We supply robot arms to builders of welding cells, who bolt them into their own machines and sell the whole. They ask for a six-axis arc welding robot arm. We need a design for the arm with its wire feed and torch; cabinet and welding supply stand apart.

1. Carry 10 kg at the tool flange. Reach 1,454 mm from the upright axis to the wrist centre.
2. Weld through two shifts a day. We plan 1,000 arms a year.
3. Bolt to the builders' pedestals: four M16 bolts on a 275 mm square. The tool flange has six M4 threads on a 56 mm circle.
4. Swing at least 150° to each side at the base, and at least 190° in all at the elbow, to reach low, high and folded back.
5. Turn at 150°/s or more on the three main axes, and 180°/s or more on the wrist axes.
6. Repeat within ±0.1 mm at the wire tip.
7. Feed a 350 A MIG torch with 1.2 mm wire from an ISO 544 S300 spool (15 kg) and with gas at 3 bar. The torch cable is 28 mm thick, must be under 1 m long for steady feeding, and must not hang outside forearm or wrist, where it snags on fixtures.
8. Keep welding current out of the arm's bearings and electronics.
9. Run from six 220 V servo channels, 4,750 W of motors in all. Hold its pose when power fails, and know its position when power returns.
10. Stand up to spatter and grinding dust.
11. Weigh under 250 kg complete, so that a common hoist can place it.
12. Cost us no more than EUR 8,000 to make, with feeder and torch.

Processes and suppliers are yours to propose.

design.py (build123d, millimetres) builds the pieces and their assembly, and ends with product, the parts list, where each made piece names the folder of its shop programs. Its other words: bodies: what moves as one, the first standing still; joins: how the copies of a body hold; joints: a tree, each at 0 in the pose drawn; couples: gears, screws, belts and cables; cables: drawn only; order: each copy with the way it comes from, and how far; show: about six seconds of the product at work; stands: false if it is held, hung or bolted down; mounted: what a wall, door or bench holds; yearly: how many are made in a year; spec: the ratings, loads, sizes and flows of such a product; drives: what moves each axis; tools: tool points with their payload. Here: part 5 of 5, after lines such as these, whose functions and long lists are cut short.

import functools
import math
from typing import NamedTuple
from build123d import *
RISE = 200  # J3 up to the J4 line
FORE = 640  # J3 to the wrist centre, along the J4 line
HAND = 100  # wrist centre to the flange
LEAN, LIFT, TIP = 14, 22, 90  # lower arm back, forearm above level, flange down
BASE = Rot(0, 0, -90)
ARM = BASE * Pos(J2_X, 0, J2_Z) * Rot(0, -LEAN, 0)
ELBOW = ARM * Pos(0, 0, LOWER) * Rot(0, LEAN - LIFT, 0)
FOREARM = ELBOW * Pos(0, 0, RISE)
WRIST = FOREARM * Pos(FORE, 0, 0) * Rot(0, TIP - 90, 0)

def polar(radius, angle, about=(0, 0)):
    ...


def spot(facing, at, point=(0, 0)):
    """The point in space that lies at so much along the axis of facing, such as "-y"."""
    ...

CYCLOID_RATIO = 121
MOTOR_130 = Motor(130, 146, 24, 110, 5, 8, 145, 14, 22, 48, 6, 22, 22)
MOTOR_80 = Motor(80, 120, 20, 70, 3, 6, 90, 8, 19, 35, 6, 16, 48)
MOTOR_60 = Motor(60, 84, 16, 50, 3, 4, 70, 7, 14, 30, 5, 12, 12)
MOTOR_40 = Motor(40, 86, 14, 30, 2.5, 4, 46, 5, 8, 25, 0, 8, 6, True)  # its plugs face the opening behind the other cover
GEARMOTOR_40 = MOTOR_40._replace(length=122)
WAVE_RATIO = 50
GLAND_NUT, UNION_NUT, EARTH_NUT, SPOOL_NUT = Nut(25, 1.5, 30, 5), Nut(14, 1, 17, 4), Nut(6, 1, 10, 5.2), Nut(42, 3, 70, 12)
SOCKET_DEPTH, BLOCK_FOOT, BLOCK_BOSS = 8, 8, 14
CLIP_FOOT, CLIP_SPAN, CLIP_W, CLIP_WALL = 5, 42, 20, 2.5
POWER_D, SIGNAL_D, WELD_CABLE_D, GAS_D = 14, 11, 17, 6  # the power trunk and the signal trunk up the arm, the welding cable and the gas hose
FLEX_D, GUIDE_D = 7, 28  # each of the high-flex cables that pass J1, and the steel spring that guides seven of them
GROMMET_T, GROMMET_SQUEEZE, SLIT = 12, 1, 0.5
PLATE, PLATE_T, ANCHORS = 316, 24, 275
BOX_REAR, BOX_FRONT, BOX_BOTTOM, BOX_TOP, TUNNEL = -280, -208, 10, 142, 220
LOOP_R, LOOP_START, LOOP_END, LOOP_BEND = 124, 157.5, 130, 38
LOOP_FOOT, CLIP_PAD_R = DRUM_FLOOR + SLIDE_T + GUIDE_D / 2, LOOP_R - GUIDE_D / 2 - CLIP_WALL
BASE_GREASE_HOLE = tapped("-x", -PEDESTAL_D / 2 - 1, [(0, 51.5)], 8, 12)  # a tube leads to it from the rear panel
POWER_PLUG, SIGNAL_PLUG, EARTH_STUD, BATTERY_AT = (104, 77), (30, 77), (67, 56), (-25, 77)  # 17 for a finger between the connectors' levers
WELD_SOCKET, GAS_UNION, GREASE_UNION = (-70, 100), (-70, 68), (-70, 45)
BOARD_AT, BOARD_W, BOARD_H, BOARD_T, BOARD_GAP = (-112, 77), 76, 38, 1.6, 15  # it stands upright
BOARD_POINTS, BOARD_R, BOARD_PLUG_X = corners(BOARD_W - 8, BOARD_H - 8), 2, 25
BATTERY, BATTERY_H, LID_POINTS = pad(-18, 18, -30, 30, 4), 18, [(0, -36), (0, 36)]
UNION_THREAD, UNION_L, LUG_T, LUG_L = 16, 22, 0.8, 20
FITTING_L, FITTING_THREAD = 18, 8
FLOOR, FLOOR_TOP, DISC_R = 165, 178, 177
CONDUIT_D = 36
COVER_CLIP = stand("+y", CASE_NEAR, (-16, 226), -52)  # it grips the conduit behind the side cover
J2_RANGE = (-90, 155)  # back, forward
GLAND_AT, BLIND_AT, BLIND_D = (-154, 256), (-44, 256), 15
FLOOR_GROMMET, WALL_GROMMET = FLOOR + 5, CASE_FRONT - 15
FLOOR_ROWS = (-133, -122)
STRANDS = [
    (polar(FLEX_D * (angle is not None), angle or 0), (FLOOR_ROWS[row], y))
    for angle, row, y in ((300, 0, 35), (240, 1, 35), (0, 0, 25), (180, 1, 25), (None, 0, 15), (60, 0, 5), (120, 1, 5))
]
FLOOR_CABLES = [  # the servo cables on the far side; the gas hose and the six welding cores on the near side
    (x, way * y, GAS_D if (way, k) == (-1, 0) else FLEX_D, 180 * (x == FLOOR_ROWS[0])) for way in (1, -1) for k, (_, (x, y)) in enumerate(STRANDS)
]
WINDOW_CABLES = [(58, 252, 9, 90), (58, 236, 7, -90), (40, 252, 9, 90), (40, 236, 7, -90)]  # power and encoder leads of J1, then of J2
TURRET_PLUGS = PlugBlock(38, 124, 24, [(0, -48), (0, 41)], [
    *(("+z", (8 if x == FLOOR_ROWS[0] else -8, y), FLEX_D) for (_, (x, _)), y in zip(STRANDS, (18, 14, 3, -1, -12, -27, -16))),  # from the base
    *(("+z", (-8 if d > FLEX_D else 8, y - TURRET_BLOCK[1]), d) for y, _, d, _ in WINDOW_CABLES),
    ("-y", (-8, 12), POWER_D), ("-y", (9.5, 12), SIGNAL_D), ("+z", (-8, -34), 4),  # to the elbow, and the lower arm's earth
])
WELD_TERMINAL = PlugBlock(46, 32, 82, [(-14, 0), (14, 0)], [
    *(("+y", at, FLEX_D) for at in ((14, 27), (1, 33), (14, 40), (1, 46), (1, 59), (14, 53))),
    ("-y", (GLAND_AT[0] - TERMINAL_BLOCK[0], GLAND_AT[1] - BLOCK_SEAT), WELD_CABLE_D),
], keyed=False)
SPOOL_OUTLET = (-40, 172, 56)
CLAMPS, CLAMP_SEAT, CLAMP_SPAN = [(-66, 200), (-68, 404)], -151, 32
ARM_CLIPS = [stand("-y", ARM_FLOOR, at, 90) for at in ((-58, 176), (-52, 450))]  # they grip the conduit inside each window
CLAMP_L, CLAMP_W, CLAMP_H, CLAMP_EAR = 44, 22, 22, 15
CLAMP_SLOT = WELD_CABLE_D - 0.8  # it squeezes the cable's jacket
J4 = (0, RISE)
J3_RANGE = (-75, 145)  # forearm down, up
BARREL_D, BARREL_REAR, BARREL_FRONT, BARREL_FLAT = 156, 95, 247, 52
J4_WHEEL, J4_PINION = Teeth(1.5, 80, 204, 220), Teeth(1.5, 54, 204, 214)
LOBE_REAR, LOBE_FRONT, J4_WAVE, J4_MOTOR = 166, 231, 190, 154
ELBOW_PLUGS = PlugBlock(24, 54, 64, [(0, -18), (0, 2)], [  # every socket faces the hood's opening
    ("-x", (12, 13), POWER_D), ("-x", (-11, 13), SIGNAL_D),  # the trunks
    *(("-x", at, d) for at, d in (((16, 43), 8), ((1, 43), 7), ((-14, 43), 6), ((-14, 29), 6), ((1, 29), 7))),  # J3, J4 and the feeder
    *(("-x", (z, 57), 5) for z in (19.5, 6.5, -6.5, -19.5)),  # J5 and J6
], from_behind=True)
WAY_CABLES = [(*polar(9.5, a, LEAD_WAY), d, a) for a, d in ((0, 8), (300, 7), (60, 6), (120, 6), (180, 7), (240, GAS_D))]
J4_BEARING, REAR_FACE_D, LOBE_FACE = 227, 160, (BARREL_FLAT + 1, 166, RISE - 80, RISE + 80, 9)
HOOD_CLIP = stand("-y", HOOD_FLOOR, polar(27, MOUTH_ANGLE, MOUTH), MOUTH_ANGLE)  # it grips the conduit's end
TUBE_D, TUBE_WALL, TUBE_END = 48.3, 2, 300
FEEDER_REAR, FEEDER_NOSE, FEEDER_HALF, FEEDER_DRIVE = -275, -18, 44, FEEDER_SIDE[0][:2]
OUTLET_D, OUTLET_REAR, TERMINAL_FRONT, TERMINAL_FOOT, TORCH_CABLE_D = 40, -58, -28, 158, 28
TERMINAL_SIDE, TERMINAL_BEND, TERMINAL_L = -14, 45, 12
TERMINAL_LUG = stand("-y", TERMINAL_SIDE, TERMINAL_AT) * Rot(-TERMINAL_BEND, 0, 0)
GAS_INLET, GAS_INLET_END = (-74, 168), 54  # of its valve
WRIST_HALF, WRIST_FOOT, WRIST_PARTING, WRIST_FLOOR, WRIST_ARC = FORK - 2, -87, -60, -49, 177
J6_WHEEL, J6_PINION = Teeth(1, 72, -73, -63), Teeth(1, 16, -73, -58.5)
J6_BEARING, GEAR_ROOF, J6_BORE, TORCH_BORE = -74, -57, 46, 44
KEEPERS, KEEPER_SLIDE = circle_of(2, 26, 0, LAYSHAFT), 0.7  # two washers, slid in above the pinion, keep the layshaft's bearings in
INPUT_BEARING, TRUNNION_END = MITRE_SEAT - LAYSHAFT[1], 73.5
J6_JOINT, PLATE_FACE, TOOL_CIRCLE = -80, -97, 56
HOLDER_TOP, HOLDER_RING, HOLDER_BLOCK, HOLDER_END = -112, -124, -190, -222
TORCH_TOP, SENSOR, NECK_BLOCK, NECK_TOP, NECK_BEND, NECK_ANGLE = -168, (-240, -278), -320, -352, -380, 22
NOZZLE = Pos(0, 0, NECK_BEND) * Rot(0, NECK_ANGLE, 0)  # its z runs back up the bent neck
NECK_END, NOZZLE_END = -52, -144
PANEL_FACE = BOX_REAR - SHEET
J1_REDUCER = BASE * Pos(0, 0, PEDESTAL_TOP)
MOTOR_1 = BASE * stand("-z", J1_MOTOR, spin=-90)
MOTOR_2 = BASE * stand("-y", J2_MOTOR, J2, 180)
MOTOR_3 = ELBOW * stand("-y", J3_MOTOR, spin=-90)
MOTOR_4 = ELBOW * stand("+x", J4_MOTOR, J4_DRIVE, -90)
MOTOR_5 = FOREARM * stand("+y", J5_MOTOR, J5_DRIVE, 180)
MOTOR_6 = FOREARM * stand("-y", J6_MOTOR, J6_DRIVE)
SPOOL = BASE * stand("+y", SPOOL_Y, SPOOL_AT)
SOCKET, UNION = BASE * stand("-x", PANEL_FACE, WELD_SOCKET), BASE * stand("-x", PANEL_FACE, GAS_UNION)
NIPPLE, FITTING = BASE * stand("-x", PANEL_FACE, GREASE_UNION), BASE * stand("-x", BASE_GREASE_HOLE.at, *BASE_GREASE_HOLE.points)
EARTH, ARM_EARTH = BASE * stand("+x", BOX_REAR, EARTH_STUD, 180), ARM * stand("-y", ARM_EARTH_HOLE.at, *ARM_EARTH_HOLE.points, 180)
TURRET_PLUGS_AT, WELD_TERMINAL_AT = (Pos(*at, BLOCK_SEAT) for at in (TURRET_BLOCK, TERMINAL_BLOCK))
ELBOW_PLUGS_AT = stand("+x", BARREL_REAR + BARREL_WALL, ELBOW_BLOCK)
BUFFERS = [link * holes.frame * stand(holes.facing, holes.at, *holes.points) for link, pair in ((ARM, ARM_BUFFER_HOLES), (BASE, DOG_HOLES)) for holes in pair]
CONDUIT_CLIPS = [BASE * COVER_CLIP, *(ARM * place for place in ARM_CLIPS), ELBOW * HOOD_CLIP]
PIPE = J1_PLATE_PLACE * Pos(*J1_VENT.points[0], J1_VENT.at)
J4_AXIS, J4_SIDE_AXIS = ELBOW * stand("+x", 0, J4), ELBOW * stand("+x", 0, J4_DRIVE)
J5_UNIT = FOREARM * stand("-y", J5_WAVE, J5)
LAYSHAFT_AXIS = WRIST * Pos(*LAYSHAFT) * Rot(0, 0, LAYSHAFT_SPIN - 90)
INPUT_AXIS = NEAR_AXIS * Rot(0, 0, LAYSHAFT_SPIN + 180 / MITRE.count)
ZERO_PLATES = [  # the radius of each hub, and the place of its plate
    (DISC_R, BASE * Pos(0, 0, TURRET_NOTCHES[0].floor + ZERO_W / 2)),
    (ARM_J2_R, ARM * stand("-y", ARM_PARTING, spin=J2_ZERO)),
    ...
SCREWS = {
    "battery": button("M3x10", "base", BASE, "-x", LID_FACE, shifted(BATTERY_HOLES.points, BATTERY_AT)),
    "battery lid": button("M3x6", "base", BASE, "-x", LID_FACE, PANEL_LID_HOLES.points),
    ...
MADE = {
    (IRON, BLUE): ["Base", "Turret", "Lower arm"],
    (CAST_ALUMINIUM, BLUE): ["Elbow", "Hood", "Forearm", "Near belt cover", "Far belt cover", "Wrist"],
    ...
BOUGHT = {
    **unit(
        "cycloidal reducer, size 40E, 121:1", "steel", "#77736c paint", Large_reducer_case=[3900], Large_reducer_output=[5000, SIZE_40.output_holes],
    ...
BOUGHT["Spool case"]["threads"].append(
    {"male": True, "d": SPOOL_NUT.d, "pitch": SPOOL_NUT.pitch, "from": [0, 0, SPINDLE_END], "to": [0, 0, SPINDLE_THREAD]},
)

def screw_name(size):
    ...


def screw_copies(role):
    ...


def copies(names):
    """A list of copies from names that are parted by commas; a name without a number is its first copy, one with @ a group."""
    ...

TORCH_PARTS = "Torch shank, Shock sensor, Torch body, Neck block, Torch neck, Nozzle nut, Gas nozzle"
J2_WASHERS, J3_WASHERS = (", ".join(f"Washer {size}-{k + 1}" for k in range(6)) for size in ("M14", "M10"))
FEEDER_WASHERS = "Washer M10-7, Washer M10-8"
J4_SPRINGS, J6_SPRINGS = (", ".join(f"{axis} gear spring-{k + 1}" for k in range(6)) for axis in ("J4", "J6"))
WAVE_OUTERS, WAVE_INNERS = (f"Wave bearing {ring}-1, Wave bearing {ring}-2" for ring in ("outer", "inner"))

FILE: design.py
BODIES = {
    "base": "Base, Large reducer case-1, Large spigot ring-1",
    "turret": "Turret, Buffer-3, Buffer-4, Floor grommet, Wall grommet, Large reducer output-1, Large face ring-1, Link dowel-1, Motor plate ring, "
    "J1 motor plate, Grease pipe, Large input seal-1, Large input seal-2, Large motor-1, Large motor-2, Large reducer case-2, Large spigot ring-2, "
    "Side cover, Conduit clip-1, Gland, Lock nut-2, Blind grommet, Top cover, Cover panel, Plug block, Spool bracket, Spool case, Wire spool, "
    "Spool nut, Spool lid, Long zero plate-1, Welding terminal, Turret loop clip-1, Turret loop clip-2",
    "arm": "Lower arm, Large reducer output-2, Large face ring-2, Small reducer output, Small face ring, Link dowel-2, Link dowel-3, Buffer-1, Buffer-2, "
    f"Cable clamp-1, Cable clamp-2, Conduit clip-2, Conduit clip-3, Earth lug-2, J2 zero plate, J3 zero plate, {J2_WASHERS}, {J3_WASHERS}",
    "elbow": "Elbow, Small reducer case, Small spigot ring, Stop pin-1, Stop pin-2, Stop sleeve-1, Stop sleeve-2, Small input seal, J3 motor, Hood, "
    "Conduit clip-4, J4 rear seal, J4 bearing outer, J4 bearing ring, J4 front seal, J4 motor plate, J4 input seal, J4 motor, Wave unit case, "
    "J4 gear cover, Rear cover, Tube flange, Guide tube, Elbow plug block, Elbow grommet, Feeder bracket, Feeder pad, Feeder, Feeder motor, "
    f"Feeder outlet, Terminal boot, Insulating bush-1, Insulating bush-2, {FEEDER_WASHERS}",
    "forearm": "Forearm, J4 gear, J4 bearing inner, J4 hollow shaft, J4 dowel, Near belt cover, Far belt cover, Tension plate-1, Tension plate-2, "
    f"J5 motor, J6 gearmotor, J5 belt, J6 belt, J5 wave case, {WAVE_OUTERS}, J5 bearing outer, J5 zero plate",
    "wrist": "Wrist, J5 hub, J5 wave output, Trunnion, J5 bearing inner, Input bearing outer, End cap, Needle bearing, Bearing spacer, "
    "Upper bearing outer, J6 upper seal, J6 bearing outer, Flange plate, J6 lower seal, Long zero plate-2, Hub dowel, Keeper-1, Keeper-2",
    "flange": f"Flange, J6 gear, J6 loose half, {J6_SPRINGS}, J6 retaining ring, J6 dowel, J6 bearing inner, Tool dowel-1, Tool dowel-2, Cable sleeve, "
    f"Insulator, Torch holder, {TORCH_PARTS}",
    "J1 rotor": "Large motor shaft-1, Large input gear-1",
    "J2 rotor": "Large motor shaft-2, Large input gear-2",
    "J3 rotor": "J3 motor shaft, Small input gear",
    "J4 pinion": f"J4 pinion, J4 loose half, {J4_SPRINGS}, J4 retaining ring, Wave unit output",
    "J4 rotor": "J4 motor shaft, J4 wave generator",
    "J5 input": f"J5 wave generator, {WAVE_INNERS}, Large pulley-1",
    "J5 rotor": "J5 motor shaft, Small pulley-1",
    "J6 layshaft": "Layshaft, Mitre gear-1, Mitre shim-1, Upper bearing inner",
    "J6 input": "J6 input shaft, Mitre gear-2, Input shim, End washer, Input bearing inner, Large pulley-2",
    "J6 rotor": "J6 gearmotor shaft, Small pulley-2",
}
JOINS = {
    "press": [
        "Floor grommet, Turret", "Wall grommet, Turret", "Elbow grommet, Elbow", "Hub dowel, J5 hub",
        "Link dowel-1, Large reducer output-1", "Link dowel-2, Large reducer output-2", "Link dowel-3, Small reducer output", "Stop pin-1, Elbow",
        "Stop pin-2, Elbow", "Stop sleeve-1, Stop pin-1", "Stop sleeve-2, Stop pin-2", "J4 dowel, J4 hollow shaft", "J6 dowel, Flange",
        "J4 bearing inner, J4 hollow shaft", "J6 bearing inner, Flange", "Terminal boot, Feeder outlet", "Tool dowel-2, Torch holder",
        "Tool dowel-1, Flange", "Large input seal-1, J1 motor plate", "Large input seal-2, Turret", "Small input seal, Elbow",
        "J4 rear seal, Elbow", "J4 front seal, J4 bearing ring", "J6 upper seal, Wrist", "J6 lower seal, Flange plate", "End cap, Wrist",
        "J5 bearing outer, Forearm", "J5 bearing inner, Trunnion", "Input bearing outer, Trunnion", "Input bearing inner, J6 input shaft",
        "Upper bearing inner, Layshaft", "J4 input seal, J4 motor plate",
    ],
    "snap": ["Blind grommet, Side cover", "Spool lid, Spool case"],
    "glue": [  # on shafts it is retaining compound, besides the set screws, and lets go when warmed
        "Small pulley-2, J6 gearmotor shaft", "Large pulley-2, J6 input shaft", "Mitre gear-2, J6 input shaft",
        "Mitre gear-1, Layshaft", "Guide tube, Tube flange", "Long zero plate-1, Turret", "J2 zero plate, Lower arm", "J3 zero plate, Lower arm",
        "J5 zero plate, Forearm", "Long zero plate-2, Wrist", "Harness guard, Large reducer case-1", "Rim seal, Base", "Drum liner, Base",
        "Cover panel, Top cover",
    ],
}


def point(frame, *at):
    return [round(v, 3) for v in (frame * Pos(*at)).position]


def way(frame, facing="+z"):
    return [round(v, 6) for v in (frame * Pos(spot(facing, int(facing[0] + "1")))).position - frame.position]


def hinge(name, on, moves, frame, facing="+z", travel=None):
    joint = {"name": name, "type": "hinge", "on": on, "moves": moves, "at": point(frame, 0, 0, 0), "axis": way(frame, facing)}
    return joint | ({"range": list(travel)} if travel else {})


def couple(follows, drive, between, **how):
    return {"follows": follows, "drive": drive, "between": copies(between), **how}


def drive(joint, by, rated, peak, speed, **more):
    return {"joint": joint, "by": copies(by), "rated": rated, "peak": peak, "speed": speed, "brake": True, **more}


def put(names, frame, facing="+z", travel=400):
    return {"put": copies(names), "from": way(frame, facing), "travel": travel}


def steer(names, *moves):
    """A way in of several moves (frame, facing, length), counted from the piece's place outward."""
    return {"put": copies(names), "path": [[length * v for v in way(frame, facing)] for frame, facing, length in moves]}


def lay(names):
    return {"put": copies(names)}


def stretch(names):
    return {"put": copies(names), "in_place": "wound"}


def screw(role, travel=400):
    return {"put": screw_copies(role), "from": way(SCREWS[role].places[0]), "travel": travel}


def group(name, *steps):
    return {"group": name, "steps": list(steps)}


def split_gear(axis, frame, springs):
    """The loose half goes on unwound. Still on the bench, a pin wrench winds it up by one tooth, until the service pin drops through both halves."""
    return [put(springs, frame), put(f"{axis} loose half", frame), stretch(f"{axis} retaining ring")]


def motor_set(axis, frame, motor, gear):
    """A motor takes its reducer's input gear, and goes in with it."""
    return [group(f"{axis} motor", lay(motor), put(gear, frame), screw(f"{axis} gear")), put(f"@{axis} motor", frame, "-z", 600), screw(f"{axis} motor", 600)]


def belt_motor_set(axis, frame, motor, k):
    steps = [lay(f"Tension plate-{k}"), put(motor, frame, "-z"), screw(f"{axis} motor"), put(f"Small pulley-{k}", frame), screw(f"{axis} motor pulley")]
    return [group(f"{axis} motor", *steps), put(f"@{axis} motor", frame), screw(f"{axis} tension")]


BASE_STEPS = [
    lay("Base"), put("Slide ring", BASE), screw("slide ring"), put("Drum liner", BASE),
    put("Base loop clip-1, Base loop clip-2", BASE), screw("far loop clip"), screw("near loop clip"), put("Grease fitting", FITTING),
    put("Hatch cover", BASE, "-z"), screw("hatch"),
    group(
        "panel", lay("Rear panel"), put("Heavy connector, Signal connector, Welding socket, Gas union, Grease union", BASE, "-x"), screw("connectors"),
        put("Lock nut-1, Gas union nut-1, Gas union nut-2", BASE, "+x"),
        screw("earth"), put("Earth nut-1", EARTH), put("Earth lug-1", EARTH), put("Earth nut-2", EARTH),
        put("Board spacer-1, Board spacer-2, Board spacer-3, Board spacer-4", BASE, "+x"), screw("spacers"), put("Battery board", BASE, "+x"), screw("board"),
    ),
    put("@panel", BASE, "-x"), screw("panel"),
    group("battery", lay("Battery lid"), put("Battery pack", BASE, "+x"), screw("battery")),
    put("@battery", BASE, "-x"), screw("battery lid"),
    group("J1 reducer", lay("Large reducer case-1, Large reducer output-1"), stretch("Large spigot ring-1"), put("Large face ring-1, Link dowel-1", BASE)),
    put("@J1 reducer", BASE), screw("J1 case"), put("Harness guard, Rim seal", BASE),
]
TURRET_STEPS = [
    group(
        "turret", lay("Turret"), put("Buffer-3", BUFFERS[2]), put("Buffer-4", BUFFERS[3]), screw("well plugs"), put("Large input seal-2", BASE, "+y"),
        steer("Floor grommet", (BASE, "+z", 20), (BASE, "-x", 16), (BASE, "+z", 400)), steer("Wall grommet", (BASE, "-x", 30), (BASE, "+z", 400)),
        put("Turret loop clip-1, Turret loop clip-2", BASE, "-z"), screw("turret clips"),
    ),
    put("@turret", BASE), screw("J1 output", 600),
    put("Motor plate ring", BASE, travel=600),
    group("J1 plate", lay("J1 motor plate"), put("Large input seal-1", BASE), screw("J1 cross hole")),
    steer("@J1 plate", (BASE, "+z", 110), (BASE, "-x", 16), (BASE, "+z", 500)),  # round the shoulder's hub
    *motor_set("J1", MOTOR_1, "Large motor-1, Large motor shaft-1", "Large input gear-1"), put("Grease pipe", PIPE), screw("J1 grease outlet"),
    group(
        "J2 reducer", lay("Large reducer case-2, Large reducer output-2"), stretch("Large spigot ring-2"), put("Large face ring-2, Link dowel-2", BASE, "-y"),
    ),
    put("@J2 reducer", BASE, "-y"), screw("J2 case"),
    *motor_set("J2", MOTOR_2, "Large motor-2, Large motor shaft-2", "Large input gear-2"),
    screw("J2 grease inlet"),
    put("Plug block, Welding terminal", BASE), screw("turret blocks"),
    group("top cover", lay("Top cover"), put("Cover panel", BASE)), put("@top cover", BASE), screw("top cover"),
    group("side cover", lay("Side cover"), put("Gland, Blind grommet", BASE, "-y"), put("Lock nut-2, Conduit clip-1", BASE, "+y"), screw("cover clip")),
    put("@side cover", BASE, "-y"), screw("side cover"),
    group(
        "arm", lay("Lower arm"), put("Buffer-1", BUFFERS[0]), put("Buffer-2", BUFFERS[1]),
        steer("Conduit clip-2", (ARM, "-y", 2.5), (ARM, "-z", 48), (ARM, "+x", 8), (ARM, "-y", 200)),
        steer("Conduit clip-3", (ARM, "+z", 25), (ARM, "+x", 14), (ARM, "+z", 25), (ARM, "-y", 200)), screw("arm clips"),
        put("Earth lug-2", ARM_EARTH), screw("arm earth"),
    ),
    put("@arm", ARM, "-y"), put(J2_WASHERS, ARM, "-y"), screw("J2 output"), screw("J2 grease outlet"),
]
ELBOW_STEPS = [
    lay("Elbow"), put("Elbow grommet", ELBOW, "+y"), screw("J3 grease inlet"),
    put("Stop pin-1, Stop pin-2", ELBOW, "-y"), put("Stop sleeve-1, Stop sleeve-2", ELBOW, "-y"),
    group("J3 reducer", lay("Small reducer case, Small reducer output"), stretch("Small spigot ring"), put("Small face ring, Link dowel-3", ELBOW, "-y")),
    put("@J3 reducer", ELBOW, "-y"), screw("J3 case"), put("Small input seal", ELBOW, "+y"),
    *motor_set("J3", MOTOR_3, "J3 motor, J3 motor shaft", "Small input gear"),
    group(
        "J4 cartridge", lay("J4 hollow shaft"), put("J4 dowel", J4_AXIS), put("J4 bearing outer, J4 bearing inner", J4_AXIS, "-z"),
        put("J4 gear", J4_AXIS, "-z"), screw("J4 ties"),
    ),
    put("J4 rear seal", J4_AXIS), put("@J4 cartridge", J4_AXIS),
    group("J4 ring", lay("J4 bearing ring"), put("J4 front seal", J4_AXIS)),
    put("@J4 ring", J4_AXIS), screw("J4 ring"),
    group(
        "J4 drive", lay("J4 motor plate"), put("J4 input seal", J4_AXIS, "-z"), put("J4 motor, J4 motor shaft", J4_AXIS, "-z"), screw("J4 motor"),
        put("Wave unit case-1, Wave unit output-1, J4 wave generator", J4_AXIS), screw("J4 unit"), screw("J4 generator"),
        put("J4 pinion", J4_AXIS), screw("J4 pinion"), *split_gear("J4", J4_AXIS, J4_SPRINGS),
    ),
    put("@J4 drive", J4_AXIS, "-z"), screw("J4 drive"),
    # With the pinion in mesh, its service pin is drawn out through the window; the cover does not go on while the pin stands out
    put("J4 gear cover", J4_AXIS), screw("J4 gear cover"), screw("J4 grease plugs"),
]
WRIST_STEPS = [
    lay("Wrist"), put("J6 upper seal", WRIST, "-z"), screw("wrist grease inlet"), screw("wrist grease outlet"),
    group(
        "layshaft", lay("Layshaft"), put("Needle bearing", WRIST), put("Bearing spacer", WRIST),
        put("Upper bearing outer, Upper bearing inner", WRIST),
    ),
    put("@layshaft", WRIST, "-z"),
    *(steer(name, (WRIST, facing, KEEPER_SLIDE), (WRIST, "-z", 200)) for name, facing in (("Keeper-1", "+x"), ("Keeper-2", "-x"))), screw("keepers"),
    group(
        "flange", lay("Flange plate"), put("J6 lower seal", WRIST, "-z"), put("J6 bearing outer, J6 bearing inner", WRIST),
        put("Flange", WRIST, "-z"), put("J6 dowel", WRIST), put("J6 gear", WRIST), screw("flange"), *split_gear("J6", WRIST, J6_SPRINGS),
        put("Tool dowel-1", WRIST, "-z"),
    ),
    put("@flange", WRIST, "-z"), screw("flange plate"),
    screw("flange plug"),  # it takes the place of the service pin, which is drawn out through the flange once the gear is in mesh
    put("Long zero plate-2", WRIST, "+x"),
]
FOREARM_STEPS = [
    lay("Forearm"), group("wrist", *WRIST_STEPS), put("@wrist", FOREARM, "+x"),
    group(
        "J5 unit", lay(f"J5 wave case, J5 wave output, J5 wave generator, {WAVE_OUTERS}, {WAVE_INNERS}"), put("J5 hub", FOREARM, "-y"),
        screw("J5 output"), put("Hub dowel", FOREARM, "-y"),
    ),
    put("@J5 unit", FOREARM, "+y"), screw("J5 unit"),
    steer(", ".join(screw_copies("J5 hub")), (WRIST, "-y", 30), (WRIST, "+z", 200)),
    *(steer(name, (WRIST, "+z", 13), (WRIST, "-y", 200)) for name in ("Mitre shim-1", "Mitre gear-1")), screw("layshaft mitre"),
    steer("End cap", (WRIST, "+y", 12), (WRIST, "+z", 200)),
    group(
        "trunnion", lay("Trunnion"), put("J5 bearing outer, J5 bearing inner", WRIST, "+y"),
        group(
            "input shaft", lay("J6 input shaft"),
            *(put(names, WRIST, "+y") for names in ("Input bearing outer, Input bearing inner", "Input shim", "Mitre gear-2", "End washer")),
            screw("input end"), screw("input mitre"),
        ),
        put("@input shaft", WRIST, "+y"),
    ),
    put("@trunnion", WRIST, "-y"), screw("trunnion"),
    put("Large pulley-1", FOREARM, "+y"), screw("J5 pulley"), put("Large pulley-2", FOREARM, "-y"), screw("J6 pulley"),
    *belt_motor_set("J5", MOTOR_5, "J5 motor, J5 motor shaft", 1),
    *belt_motor_set("J6", MOTOR_6, "J6 gearmotor, J6 gearmotor shaft", 2),
    stretch("J5 belt, J6 belt"), put("Far belt cover", FOREARM, "+y"), screw("far cover"), put("Near belt cover", FOREARM, "-y"), screw("near cover"),
    put("J5 zero plate", ZERO_PLATES[3][1], "+x"),
]
# Cables are laid, and grease is filled in, before the covers go on; neither is a step here
ORDER = [
    *BASE_STEPS, *TURRET_STEPS,
    group("elbow", *ELBOW_STEPS), put("@elbow", ELBOW, "+y"), put(J3_WASHERS, ARM, "-y"), screw("J3 output"), screw("J3 grease outlet"),
    group("forearm", *FOREARM_STEPS), put("@forearm", J4_AXIS), screw("forearm"),
    put("Elbow plug block", ELBOW, "-y"), screw("elbow block"),
    group("rear cover", lay("Tube flange"), put("Guide tube", J4_AXIS), put("Rear cover", J4_AXIS, "-z"), screw("tube flange")),
    put("@rear cover", J4_AXIS, "-z"), screw("rear cover"),
    group("hood", lay("Hood"), put("Conduit clip-4", CONDUIT_CLIPS[3], "-x"), screw("hood clip")),
    put("@hood", ELBOW, "-y"), screw("hood"), screw("hood lip"), put("Cable clamp-1, Cable clamp-2", ARM, "-y"), screw("clamps"),
    *(put(name, place, "+x") for name, (_, place) in zip(("Long zero plate-1", "J2 zero plate", "J3 zero plate"), ZERO_PLATES)),
    group(
        "feeder", lay("Feeder"), screw("feeder lid"), screw("feeder cover"), put("Feeder motor", ELBOW, "+y"), screw("feeder motor"),
        put("Feeder outlet", ELBOW, "+x"), screw("feeder outlet"), put("Terminal boot", ELBOW, "+x"),
        *(put(names, ELBOW, "-z") for names in ("Feeder pad", "Feeder bracket", "Insulating bush-1, Insulating bush-2", FEEDER_WASHERS)), screw("feeder"),
    ),
    put("@feeder", ELBOW, "-x"), screw("feeder bracket"),
    put("Spool bracket", SPOOL), screw("spool bracket"), put("Spool case", SPOOL), screw("spool case", 600), put("Wire spool", SPOOL),
    put("Spool nut", SPOOL), put("Spool lid", SPOOL),
    put("Cable sleeve", WRIST, "-z"), put("Insulator", WRIST, "-z"), screw("insulator"),
    group("holder", lay("Torch holder"), put("Tool dowel-2", WRIST)), put("@holder", WRIST, "-z"), screw("holder"),
    put(TORCH_PARTS, WRIST, "-z"), screw("torch"),
]
FRAMES = {"base": BASE, "turret": BASE, "arm": ARM, "elbow": ELBOW, "forearm": FOREARM, "wrist": WRIST, "flange": WRIST}


def cable(d, finish="black rubber", **legs):
    """A cable through stations on each body in turn, given in that body's frame: points, or axes that also set its heading."""
    stations = [(body, at) for body, leg in legs.items() for at in leg]
    places = [Vector(point(FRAMES[body], *(at.position if isinstance(at, Axis) else at))) for body, at in stations]
    runs = [(b - a) / (b - a).length ** 2 for a, b in zip(places, places[1:])]  # the shorter run sets the heading
    headings = [
        at.located(FRAMES[body]).direction if isinstance(at, Axis) else (into + out).normalized()
        for (body, at), into, out in zip(stations, runs[:1] + runs, runs + runs[-1:])
    ]
    through = [[body, list(at), [round(v, 3) for v in heading]] for (body, _), at, heading in zip(stations, places, headings)]
    return {"d": d, "finish": finish, "through": through}


def runs_of(corners):
    return [(Vector(b) - Vector(a)).normalized() for a, b in zip(corners, corners[1:])]


def bent(d, *corners):
    """The stations of a cable of that diameter that runs straight from corner to corner, and is bent round each."""
    radius, runs = FIXED_BEND * d, runs_of(corners)
    stations = [Axis(corners[0], runs[0])]
    for corner, into, out in zip(corners[1:], runs, runs[1:]):
        angle, normal = into.get_angle(out), into.cross(out).normalized()
        start, inward, steps = Vector(corner) - into * radius * math.tan(math.radians(angle / 2)), normal.cross(into), math.ceil(angle / 31)
        for cos, sin in (polar(1, angle * k / steps) for k in range(steps + 1)):
            stations.append(Axis(start + (into * sin + inward * (1 - cos)) * radius, into * cos + inward * sin))
    return stations + [Axis(corners[-1], runs[-1])]


def alongside(corners, start):
    """The corners of a line that starts there, and keeps its distance from the line through these."""
    runs, line = runs_of(corners), [Vector(start)]
    for corner, into, out in zip(corners[1:], runs, runs[1:] + runs[-1:]):
        line.append(line[-1] + into * (Vector(corner) - line[-1]).dot(into + out) / into.dot(into + out))
    return line


def ahead_of(station, length):
    return station.position + station.direction * length


def rolling_loop(way, out=0, up=0):
    """From its clip round the slide ring, and back under the turret to its other clip: the bend rolls along as J1 turns.
    A cable lies so far outward in its spring, and so far toward the bend's middle."""

    def station(angle, z, back, rise=0):
        return Axis((*polar(LOOP_R + out, way * angle), z), (*polar(back * (LOOP_R + out) / LOOP_R, way * (angle + 90)), rise))

    clipped, middle, top = math.degrees(CLIP_W / 2 / LOOP_R), LOOP_FOOT + LOOP_RISE, FLOOR - CLIP_FOOT - GUIDE_D / 2
    lower = [station(angle, LOOP_FOOT + up, -1) for angle in (LOOP_START + clipped, 131, 100, 69)]
    turns = [polar(1, angle) for angle in range(-90, 91, 30)]
    bend = [station(LOOP_BEND - math.degrees((LOOP_RISE - up) * cos / LOOP_R), middle + (LOOP_RISE - up) * sin, sin, cos) for cos, sin in turns]
    upper = [station(angle, z - up, 1) for angle, z in ((66, middle + LOOP_RISE), (94, middle + LOOP_RISE), (LOOP_END - clipped, top), (LOOP_END + clipped, top))]
    return lower + bend, upper


def guide_spring(way):
    lower, upper = rolling_loop(way)
    return cable(GUIDE_D, "steel", base=lower, turret=upper)


def plugged(frame, motor, k, lead):
    """The last two points of a lead, in the motor's link."""
    return [tuple((frame * Pos(*motor.socket(k, out))).position) for out in (lead, 0)]


def socket(frame, plugs, k):
    """The floor of a plug block's socket."""
    return (frame * plugs.mouth(k) * Pos(0, 0, -SOCKET_DEPTH)).position


def past_j1(way, k, tunnel, box):
    """The legs of a cable that passes J1 in the far (1) or the near (-1) loop: its bundle's corners in the tunnel, and its own in the cable box."""
    (out, up), (x, y) = STRANDS[k]
    (lower, upper), entry, d = rolling_loop(way, out, up), rolling_loop(way)[0][0], FLOOR_CABLES[k + len(STRANDS) * (way < 0)][2]
    from_panel = alongside([entry.position, ahead_of(entry, -22), *tunnel], lower[0].position)[::-1]
    under = [upper[-1].position, ahead_of(upper[-1], 16), (x, way * y, 114 + 0.8 * y)]  # each dips under those that have turned up before it
    return {"base": bent(d, *from_panel) + lower[1:], "turret": upper[:-1] + bent(d, *under, (x, way * y, FLOOR_GROMMET + GROMMET_T + 5), *box)}


def servo_cable(k):
    """From a connector, and over an arch that leaves slack to draw its plug, down into the turret's plug block."""
    (_, (x, _)), end = STRANDS[k], socket(TURRET_PLUGS_AT, TURRET_PLUGS, k)
    top, rise = ARCHES[FLOOR_ROWS.index(x)], ARCH_Y[k]
    tunnel = [(-215, 17, 37), (-247, SIGNAL_PLUG[0], 70), (PLUG_BACK, SIGNAL_PLUG[0], 70)] if k in SIGNAL_STRANDS else POWER_BUNDLE
    return cable(FLEX_D, **past_j1(1, k, tunnel, [(x - 5, rise, top), (end.X, end.Y, top), end]))


def welding_core(k):
    (_, (_, y)), end = STRANDS[k], socket(WELD_TERMINAL_AT, WELD_TERMINAL, k - 1)
    return cable(FLEX_D, "#3c3c3e plastic", **past_j1(-1, k, WELD_BUNDLE, [(end.X, -y, end.Z), end]))


def in_clamp(k):
    x, z = CLAMPS[k]
    return [(x, CLAMP_SEAT - CLAMP_SLOT / 2, z + way * CLAMP_W / 2) for way in (-1, 1)]


def in_clip(place):
    return [tuple((place * Pos(way * CLIP_W / 2, 0, CLIP_FOOT + CONDUIT_D / 2)).position) for way in (-1, 1)]


def on_board(z):
    return BOX_REAR + BOARD_GAP + BOARD_T + 4, BOARD_AT[0], BOARD_AT[1] + z


def beside(points, ahead, left):
    """A line that lies so far beside another, which runs upward."""
    runs = [(Vector(b) - Vector(a)).normalized() for a, b in zip(points[:1] + points, points[1:] + points[-1:])]
    sides = [Vector(0, 1, 0).cross(run).normalized() for run in runs]
    return [tuple(Vector(p) + side * ahead + run.cross(side) * left) for p, run, side in zip(points, runs, sides)]


def into_conduit(ahead, left):
    """The last two corners of a cable in the cable box."""
    entry, beyond = map(Vector, beside(in_clip(COVER_CLIP), ahead, left))
    return [entry + (entry - beyond).normalized() * 23, entry]


def up_the_arm(d, ahead, left, through_hood):
    """The legs of a cable from the shoulder conduit's mouth, through both conduits and round these corners in the hood."""
    arm = SHOULDER_CONDUIT["arm"] + [(-60, -117, 315)] + ELBOW_CONDUIT["arm"]
    *rising, entry, end = map(Vector, beside(ELBOW_CONDUIT["elbow"], ahead, left))
    in_hood = bent(d, end, end + (end - entry).normalized() * 10, *through_hood)
    return beside(SHOULDER_CONDUIT["turret"], ahead, left)[1:], beside(arm, ahead, left), [*rising, entry, *in_hood]


def arm_trunk(k, left, through_box, deep):
    """From the turret's plug block to the elbow's, with a straight length for the plug at each end."""
    d, start, end = ELBOW_PLUGS.sockets[k][2], socket(TURRET_PLUGS_AT, TURRET_PLUGS, 11 + k), socket(ELBOW_PLUGS_AT, ELBOW_PLUGS, k)
    shoulder, arm, elbow = up_the_arm(d, 0, left, [(end.X, deep, end.Z), end])
    return cable(d, turret=bent(d, start, *through_box, *into_conduit(0, left)) + shoulder, arm=arm, elbow=elbow)


def turret_lead(k, way_there):
    """Over an arch that leaves slack to draw its plug, and through the wall's grommet."""
    (y, z, d, _), start = WINDOW_CABLES[k], socket(TURRET_PLUGS_AT, TURRET_PLUGS, 7 + k)
    top = ARCHES[d > FLEX_D]
    arch = [start, (start.X, y, top), (WALL_GROMMET - 35, y, top), (WALL_GROMMET - 14, y, z)]
    return cable(d, turret=bent(d, *arch, (WALL_GROMMET + GROMMET_T + FIXED_BEND * d, y, z), *way_there))


def out_of_elbow(k, x, z):
    """The corners by which a cable goes from there in the hood's opening, under the guide tube and through the grommet."""
    way_x, way_z, d, _ = WAY_CABLES[k]
    return [(x, -64, z), (way_x, -22, way_z), (way_x, BARREL_FLAT + FIXED_BEND * d, way_z)]


def through_hood(k, x, z, deep):
    """The corners of a lead's service loop: from its plug so deep into the hood, and back at that point."""
    start = socket(ELBOW_PLUGS_AT, ELBOW_PLUGS, k)
    return [start, (start.X, deep, start.Z), (x, deep, z)]


def elbow_lead(k, loop, outside, hanging=[]):
    d = WAY_CABLES[k][2]
    return cable(d, elbow=bent(d, *through_hood(2 + k, *loop), *out_of_elbow(k, *loop[:2]), *outside) + hanging)


def wrist_lead(k, way_there):
    """Loosely half round the guide tube, which lets J4 turn, then through the hollow shaft to the motors' bay."""
    x, angle = 176 - 6 * k, 69 + 14 * k
    start = bent(5, *through_hood(7 + k, x, 176, 6 * k - 122), (x, -72, 176))
    turns = [(x, *polar(r, a, J4)) for r, a in ((56, 245), (50, 290), (42, 335), (36, 366 + 4 * k))]
    y, z = polar(28, angle)
    through = [(178 - 2 * k, *polar(29.5, angle - 24)), (196, y, z), (230, y, z), (266, y, z), (276, y, z), (290, y, 34.5)]
    return cable(5, elbow=[*start, *turns], forearm=through + way_there)


def u_turn(frame, motor, k, radius=16):
    """Back along a wrist motor, and round into the plug on its rear."""
    x, y, z = (frame * Pos(*motor.socket(k))).position
    return [(x - radius + u, y + math.copysign(v, y), z) for u, v in (polar(radius, a) for a in range(180, -1, -30))]


def gas_hose():
    """From the union, by the near loop and both conduits, to the feeder's valve."""
    tunnel = [(-198, -17, 37), (-242, GAS_UNION[0] + 4, GAS_UNION[1] + 6), (PANEL_FACE + UNION_L, GAS_UNION[0] + 4, GAS_UNION[1] + 6)]
    legs = past_j1(-1, 0, tunnel, [(-135, -35, 212), (-176, -76, 197), (-172, -132, 193), (-76, -134, 192), *into_conduit(11, 2)])
    shoulder, arm, elbow = up_the_arm(GAS_D, 11, 2, [(127, -113, 170), *out_of_elbow(5, 127, 170), (90, 72, 126)])
    to_valve = [(30, 76, 116), (-45, 88, 140), (GAS_INLET[0] + 4, 76, GAS_INLET[1] - 4), (GAS_INLET[0], GAS_INLET_END, GAS_INLET[1])]
    return cable(GAS_D, "#2b6fb5 plastic", base=legs["base"], turret=legs["turret"] + shoulder, arm=arm, elbow=elbow + to_valve)


FIXED_BEND = 3.2  # the radius to which a cable that lies still is bent, in diameters
LOOP_RISE = (FLOOR - GUIDE_D / 2 - LOOP_FOOT) / 2  # the radius of the loops' rolling bends: 7.6 diameters of the innermost cable
ON_TURRET, ON_ELBOW, ON_FOREARM = BASE.inverse(), ELBOW.inverse(), FOREARM.inverse()
PLUG_BACK, LUG_X = PANEL_FACE + 18, BOX_REAR + EARTH_NUT.height + 2.5
POWER_BUNDLE, SIGNAL_STRANDS = [(-195, 17, 37), (-240, *POWER_PLUG), (PLUG_BACK, *POWER_PLUG)], (1, 3)
WELD_BUNDLE = [(-180, -17, 37), (-234, *WELD_SOCKET), (PANEL_FACE + 14, *WELD_SOCKET)]
ARCHES, ARCH_Y = (265, 275), (26, 24, 16, 14, 6, -3, 2)  # the tops of the arches from each row of the floor grommet, and where each cable rises
# Each conduit is clipped at both ends; the shoulder's bows outward, and so has the length for the arm's furthest lean
SHOULDER_CONDUIT = {
    "turret": [*in_clip(COVER_CLIP), (51, -172, 294), (102, -218, 353), (132, -210, 462)],
    "arm": [(-30, -182, 65), (-51, -133, 120), *in_clip(ARM_CLIPS[0])],
}
ELBOW_CONDUIT = {"arm": [*in_clip(ARM_CLIPS[1]), (-48, -130, 510), (-44, -147, 565), (-34, -150, 625)], "elbow": [(12, -143, 68), *in_clip(HOOD_CLIP)]}
EARTH_START = socket(TURRET_PLUGS_AT, TURRET_PLUGS, 13)
# The cabinet and the welding supply are left out. Past J1 all current runs in high-flex cables of 7 mm, seven in one guide spring, six and the gas hose in the other. Rails, from the rear panel:
#   220 V three-phase from the drivers of J1 and J2, peak 25 A: 40 A poles, a cable of 4 x 1.5 mm2 each to the turret's plug block, then each motor's power lead
#   220 V three-phase from J3's driver, peak 14 A: 16 A poles, a third cable of 4 x 1.5 mm2, the power trunk (4 x 1.5 and 15 x 0.5 mm2), J3's power lead
#   220 V three-phase from the other three drivers, peak 5 A (J4) and 3 A (J5, J6): 16 A poles, two cables of 8 x 0.5 mm2, the power trunk, each power lead
#   24 V 4 A from the brake relay to the six brakes: those two cables, the power trunk and the power leads; the cabinet's stop circuit drops this relay
#     and the contactors
#   24 V 4 A from the feeder's driver to its motor and gas valve: those two cables, the power trunk, then the feeder lead
#   5 V 1.5 A and a serial pair from each driver to its encoder: two signal cables of 7 pairs, the signal trunk, then each motor's encoder lead
#   3.6 V 0.3 mA from the battery pack through the battery board to the six encoders, in the same cables
#   24 V 10 mA from a safety input to the shock sensor: signal cable, signal trunk, feeder lead, torch cable
#   earth from the power connector to the panel's stud, by a core in each power lead to each motor and its link, and by a wire to the lower arm's lug
#   14 to 36 V 350 A from the welding supply: welding socket, six cores of 10 mm2, welding terminal, welding cable, feeder outlet, torch cable;
#     the current returns through the work
#   shielding gas, 20 l/min at 3 bar: gas union, hose, the feeder's valve, feeder outlet, torch cable, nozzle
CABLES = [
    *(guide_spring(way) for way in (1, -1)),
    *(servo_cable(k) for k in range(len(STRANDS))),
    *(welding_core(k) for k in range(1, len(STRANDS))),
    gas_hose(),
    arm_trunk(0, -7, [(-203, -112, 201), (-176, -160, 204)], -140),
    arm_trunk(1, 7, [(-185.5, -108, 201), (-166, -145, 203)], -122),
    cable(CONDUIT_D, "#3c3c3e plastic", **SHOULDER_CONDUIT),
    cable(CONDUIT_D, "#3c3c3e plastic", **ELBOW_CONDUIT),
    cable(  # the welding cable: its loop at the shoulder pays out as the arm leans forward, and its arch at the feeder as the elbow folds back
        WELD_CABLE_D, "#3c3c3e plastic",
        turret=[socket(WELD_TERMINAL_AT, WELD_TERMINAL, 6), *((GLAND_AT[0], y, GLAND_AT[1]) for y in (-175, -205)), (-95, -275, 292), (66, -328, 381)],
        arm=[(-37, -292, 14), (-52, -201, 106), *in_clamp(0), (-66, -163, 300), *in_clamp(1), (-70, -170, 505), (-75, -193, 609)],
        elbow=[(-66, -196, 92), (-55, -164, 176), (-45, -98, 211), *(tuple((TERMINAL_LUG * Pos(0, 0, TERMINAL_L + out)).position) for out in (16, 0))],
    ),
    cable(  # J1's grease tube
        GAS_D, "#e8e8e0 plastic",
        base=bent(
            GAS_D, *((x, *GREASE_UNION) for x in (PANEL_FACE + UNION_L, -243)),
            *((x, *BASE_GREASE_HOLE.points[0]) for x in (-222, BASE_GREASE_HOLE.at - FITTING_L)),
        ),
    ),
    cable(  # the earth wires
        4, "#8db32a plastic",
        base=bent(
            4, *((x, POWER_PLUG[0], 110) for x in (PLUG_BACK, -246)), (-250, EARTH_STUD[0], 114), (LUG_X, EARTH_STUD[0], 100),
            (LUG_X, EARTH_STUD[0], EARTH_STUD[1] + LUG_L),
        ),
    ),

    cable(  # the lower arm's earth wire
        4, "#8db32a plastic",
        turret=[
            *bent(4, EARTH_START, EARTH_START + (0, 0, 50), (-176, -140, 226), (-70, -150, 214), *into_conduit(-11, 2)),
            *beside(SHOULDER_CONDUIT["turret"], -11, 2)[1:],
        ],
        arm=[
            *beside(SHOULDER_CONDUIT["arm"], -11, 2), (-73, -111, 204), (-86, -103, 208), (-92, -99, 190), (-80, -99, 158),
            *(tuple((ARM.inverse() * ARM_EARTH * Pos(0, -LUG_L - out, 2.5)).position) for out in (8, 0)),
        ],
    ),
    cable(  # slack enough to take the pack out
        3,
        base=bent(
            3, *((x, *BATTERY_AT) for x in (PANEL_FACE + BATTERY_H, -235)), (-175, -20, 100), (-175, -50, 120), (-232, -86, 122), (-240, -112, 102),
            on_board(BOARD_PLUG_X),
        ),
    ),
    cable(3, base=bent(3, on_board(-BOARD_PLUG_X), (-244, BOARD_AT[0], 52), (-248, -80, 34), (-248, 24, 34), (-252, 36, 52), (PLUG_BACK, 36, 52))),
    turret_lead(0, [(-56, 122, 270), *plugged(ON_TURRET * MOTOR_1, MOTOR_130, 0, 35)]),
    turret_lead(1, [(-82, 104, 238), (-76, 112, 306), *plugged(ON_TURRET * MOTOR_1, MOTOR_130, 1, 35)]),
    turret_lead(2, [(-78, 56, 340), (-30, 92, 412), *plugged(ON_TURRET * MOTOR_2, MOTOR_130, 0, 40)]),
    turret_lead(3, [(-76, 20, 276), (-92, 44, 350), (-30, 118, 425), *plugged(ON_TURRET * MOTOR_2, MOTOR_130, 1, 40)]),
    elbow_lead(
        0, (151, 171, -124), [(134, 76, 104)], [(100, 80, -4), *bent(8, (76, 78, -72), (48, 77, -122), *plugged(ON_ELBOW * MOTOR_3, MOTOR_80, 0, 34))],
    ),
    elbow_lead(
        1, (142, 171, -114), [(114, 78, 100)], [(84, 102, -8), *bent(7, (64, 102, -66), (42, 101, -118), *plugged(ON_ELBOW * MOTOR_3, MOTOR_80, 1, 30))],
    ),
    elbow_lead(2, (146, 178, -105), [(136, 98, 146), (132, 104, 122), *plugged(ON_ELBOW * MOTOR_4, MOTOR_60, 0, 36)]),
    elbow_lead(3, (135, 178, -105), [(120, 92, 152), (114, 90, 114), *plugged(ON_ELBOW * MOTOR_4, MOTOR_60, 1, 46)]),
    elbow_lead(4, (125, 179, -114), [(70, 80, 142)], [(10, 90, 142), (-50, 104, 184), (-97, 108, 196)]),
    wrist_lead(0, [(303, 30, 46), *u_turn(ON_FOREARM * MOTOR_6, GEARMOTOR_40, 1)]),
    wrist_lead(1, [(305, 12, 47), (302, 42, 66), *u_turn(ON_FOREARM * MOTOR_6, GEARMOTOR_40, 0)]),
    wrist_lead(2, [(310, -3, 36.5), (352, 2, 36.5), (376, -8, 54), *u_turn(ON_FOREARM * MOTOR_5, MOTOR_40, 0)]),
    wrist_lead(3, [(310, -10, 36.5), (356, -10, 36.5), *u_turn(ON_FOREARM * MOTOR_5, MOTOR_40, 1)]),
    cable(  # the welding wire's liner, 1.8 m long: with the arm down in front it goes over the top and back, and takes 1.71 m at bends of R100
        20, "#a82f3c plastic",
        turret=[
            Axis((ON_TURRET * SPOOL * Pos(SPOOL_OUTLET[0], -SPOOL_OUTLET[1], SPOOL_OUTLET[2])).position, (0, 0, 1)),
            (-355, 177, 724), (-554, 260, 782), (-681, 373, 774), (-806, 450, 791),
        ],
        elbow=[
            (-916, 461, 203), (-858, 411, 317), (-738, 330, 337), (-612, 236, 301), (-486, 133, 255), (-381, 48, 219),
            Axis((FEEDER_REAR, -8, RISE), (1, -0.3, 0)),
        ],
    ),
    cable(  # the torch cable: it bows in the fork, and is 14 mm longer than the straight wrist needs
        TORCH_CABLE_D, elbow=[(FEEDER_NOSE, *J4), (BARREL_REAR, *J4), (TUBE_END - 20, *J4), (TUBE_END, *J4)],
        forearm=[(400, 0, -14), (475, 0, 12), (FORE - 84, 0, 39)], wrist=[(-25, 0, 14), (0, 0, -45), (0, 0, -62)],
        flange=[(0, 0, HOLDER_RING), (0, 0, TORCH_TOP - 10)],
    ),
]

product = {
    "name": "Six-axis arc welding robot, 10 kg, 1454 mm",
    "yearly": 1000,
    "pieces": {
        **{
            name: {"folder": name.lower().replace(" ", "_"), "material": material, "finish": finish}
            for (material, finish), names in MADE.items() for name in names
        },
        **BOUGHT,
        **{screw_name(screws.size): {"bought": screws.size, "finish": "blackened steel"} for screws in SCREWS.values()},
    },
    "bodies": {body: copies(names) + [name for role in SCREWS if SCREWS[role].body == body for name in screw_copies(role)] for body, names in BODIES.items()},
    "joins": [[*copies(pair), kind] for kind, pairs in JOINS.items() for pair in pairs],
    "joints": [
        hinge("J1", "base", "turret", J1_REDUCER, travel=(-167, 167)),
        hinge("J2", "turret", "arm", ARM, "+y", [end + LEAN for end in J2_RANGE]),
        hinge("J3", "arm", "elbow", ELBOW, "-y", [end + LEAN - LIFT for end in J3_RANGE]),
        # J1 to J3 have stops just past their ranges; the wrist's three ranges are the controller's alone
        hinge("J4", "elbow", "forearm", J4_AXIS * Pos(0, 0, J4_BEARING), travel=(-190, 190)),
        hinge("J5", "forearm", "wrist", WRIST, "-y", (TIP - 130, TIP + 105)),
        hinge("J6", "wrist", "flange", WRIST * Pos(0, 0, WRIST_FOOT), travel=(-210, 210)),
        hinge("J1 rotor", "turret", "J1 rotor", MOTOR_1),
        hinge("J2 rotor", "turret", "J2 rotor", MOTOR_2),
        hinge("J3 rotor", "elbow", "J3 rotor", MOTOR_3),
        hinge("J4 pinion", "elbow", "J4 pinion", J4_SIDE_AXIS * Pos(0, 0, J4_WAVE)),
        hinge("J4 rotor", "elbow", "J4 rotor", MOTOR_4),
        hinge("J5 input", "forearm", "J5 input", J5_UNIT),
        hinge("J5 rotor", "forearm", "J5 rotor", MOTOR_5, "-z"),
        hinge("J6 layshaft", "wrist", "J6 layshaft", LAYSHAFT_AXIS * Pos(0, 0, GEAR_ROOF)),
        hinge("J6 input", "wrist", "J6 input", INPUT_AXIS * Pos(0, 0, INPUT_BEARING)),
        hinge("J6 rotor", "forearm", "J6 rotor", MOTOR_6),
    ],
    "couples": [
        couple("J1 rotor", "J1", "Large input gear-1, Large reducer output-1", ratio=1 - CYCLOID_RATIO, unit=True),
        couple("J2 rotor", "J2", "Large input gear-2, Large reducer output-2", ratio=-CYCLOID_RATIO, unit=True),
        couple("J3 rotor", "J3", "Small input gear, Small reducer output", ratio=-CYCLOID_RATIO, unit=True),
        couple("J4 pinion", "J4", "J4 pinion, J4 gear", ratio=-J4_WHEEL.count / J4_PINION.count),
        couple("J4 rotor", "J4 pinion", "J4 wave generator, Wave unit output-1", ratio=-WAVE_RATIO, unit=True),
        couple("J5 input", "J5", "J5 wave generator, J5 wave output", ratio=-WAVE_RATIO, unit=True),
        couple("J5 rotor", "J5 input", "Small pulley-1, Large pulley-1", belt="J5 belt-1"),
        couple("J6 layshaft", "J6", "Layshaft, J6 gear", ratio=-J6_WHEEL.count / J6_PINION.count),
        # The mitre pair lies on J5's axis, so J5 also turns J6 by 1 in 4.5, which the controller takes out
        couple("J6 input", "J6 layshaft", "Mitre gear-2, Mitre gear-1", ratio=1),
        couple("J6 rotor", "J6 input", "Small pulley-2, Large pulley-2", belt="J6 belt-1"),
    ],
    # Rated, J1 to J3: the cycloidal reducers' own rating, for 6000 h at 15 rpm; their motors give 550, 550 and 230 N m through them for good.
    # Rated, J4 to J6: the motor's torque by the ratio, less a quarter in a strain wave unit and a sixth in J6's gears.
    "drives": [
        drive("J1", "Large motor-1, Large motor shaft-1", 412, 1029, 169),
        drive("J2", "Large motor-2, Large motor shaft-2", 412, 1029, 169),
        drive("J3", "J3 motor, J3 motor shaft", 167, 412, 169),
        drive("J4", "J4 motor, J4 motor shaft", 35, 82, 300),
        drive("J5", "J5 motor, J5 motor shaft", 24, 56, 220),
        drive("J6", "J6 gearmotor, J6 gearmotor shaft", 12, 25, 500, **{"with": "J5"}),
    ],
    "tools": [{"on": "Flange-1", "at": point(WRIST, 0, 0, -HAND), "payload_kg": 10}],
    "cables": CABLES,
    "order": ORDER,
    "show": [
        {"move": {"J1": -35, "J2": 50, "J3": 12, "J4": 25, "J5": 20, "J6": 30}, "seconds": 1.5},
        {"move": {"J1": 25, "J2": 50, "J3": 12, "J4": -25, "J5": 20, "J6": -30}, "seconds": 2, "steady": True},
        {"move": {"J1": 40, "J2": 20, "J3": 15, "J4": -60, "J5": 60, "J6": 190}, "seconds": 1.3},
        {"move": {"J1": 0, "J2": 0, "J3": 0, "J4": 0, "J5": 0, "J6": 0}, "seconds": 1.2},
    ],
    "stands": False,
    "mounted": ["Base-1"],
    "spec": {
        "grams": 204000,
        "volts": 220,
        "watts": 4750,
        "flows": [
            {"of": "shielding gas", "bar": 3, "in": point(UNION, 0, 0, 8), "out": point(UNION, 0, 0, 2 - UNION_L), "bore": 4},
            {"of": "shielding gas", "bar": 0.5, "in": point(WRIST, 0, 0, TORCH_TOP - 16), "out": point(WRIST * NOZZLE, 6.2, 0, NOZZLE_END + 6), "bore": 2.5},
        ],
        "mates": [["Base-1", f"holes {ANCHORS}"], ["Flange-1", f"PCD {TOOL_CIRCLE}"]],
        "loads": [{"on": "Flange-1", "newtons": 100, "way": [0, 0, -1], "at": point(WRIST, 0, 0, -HAND)}],
    },
}
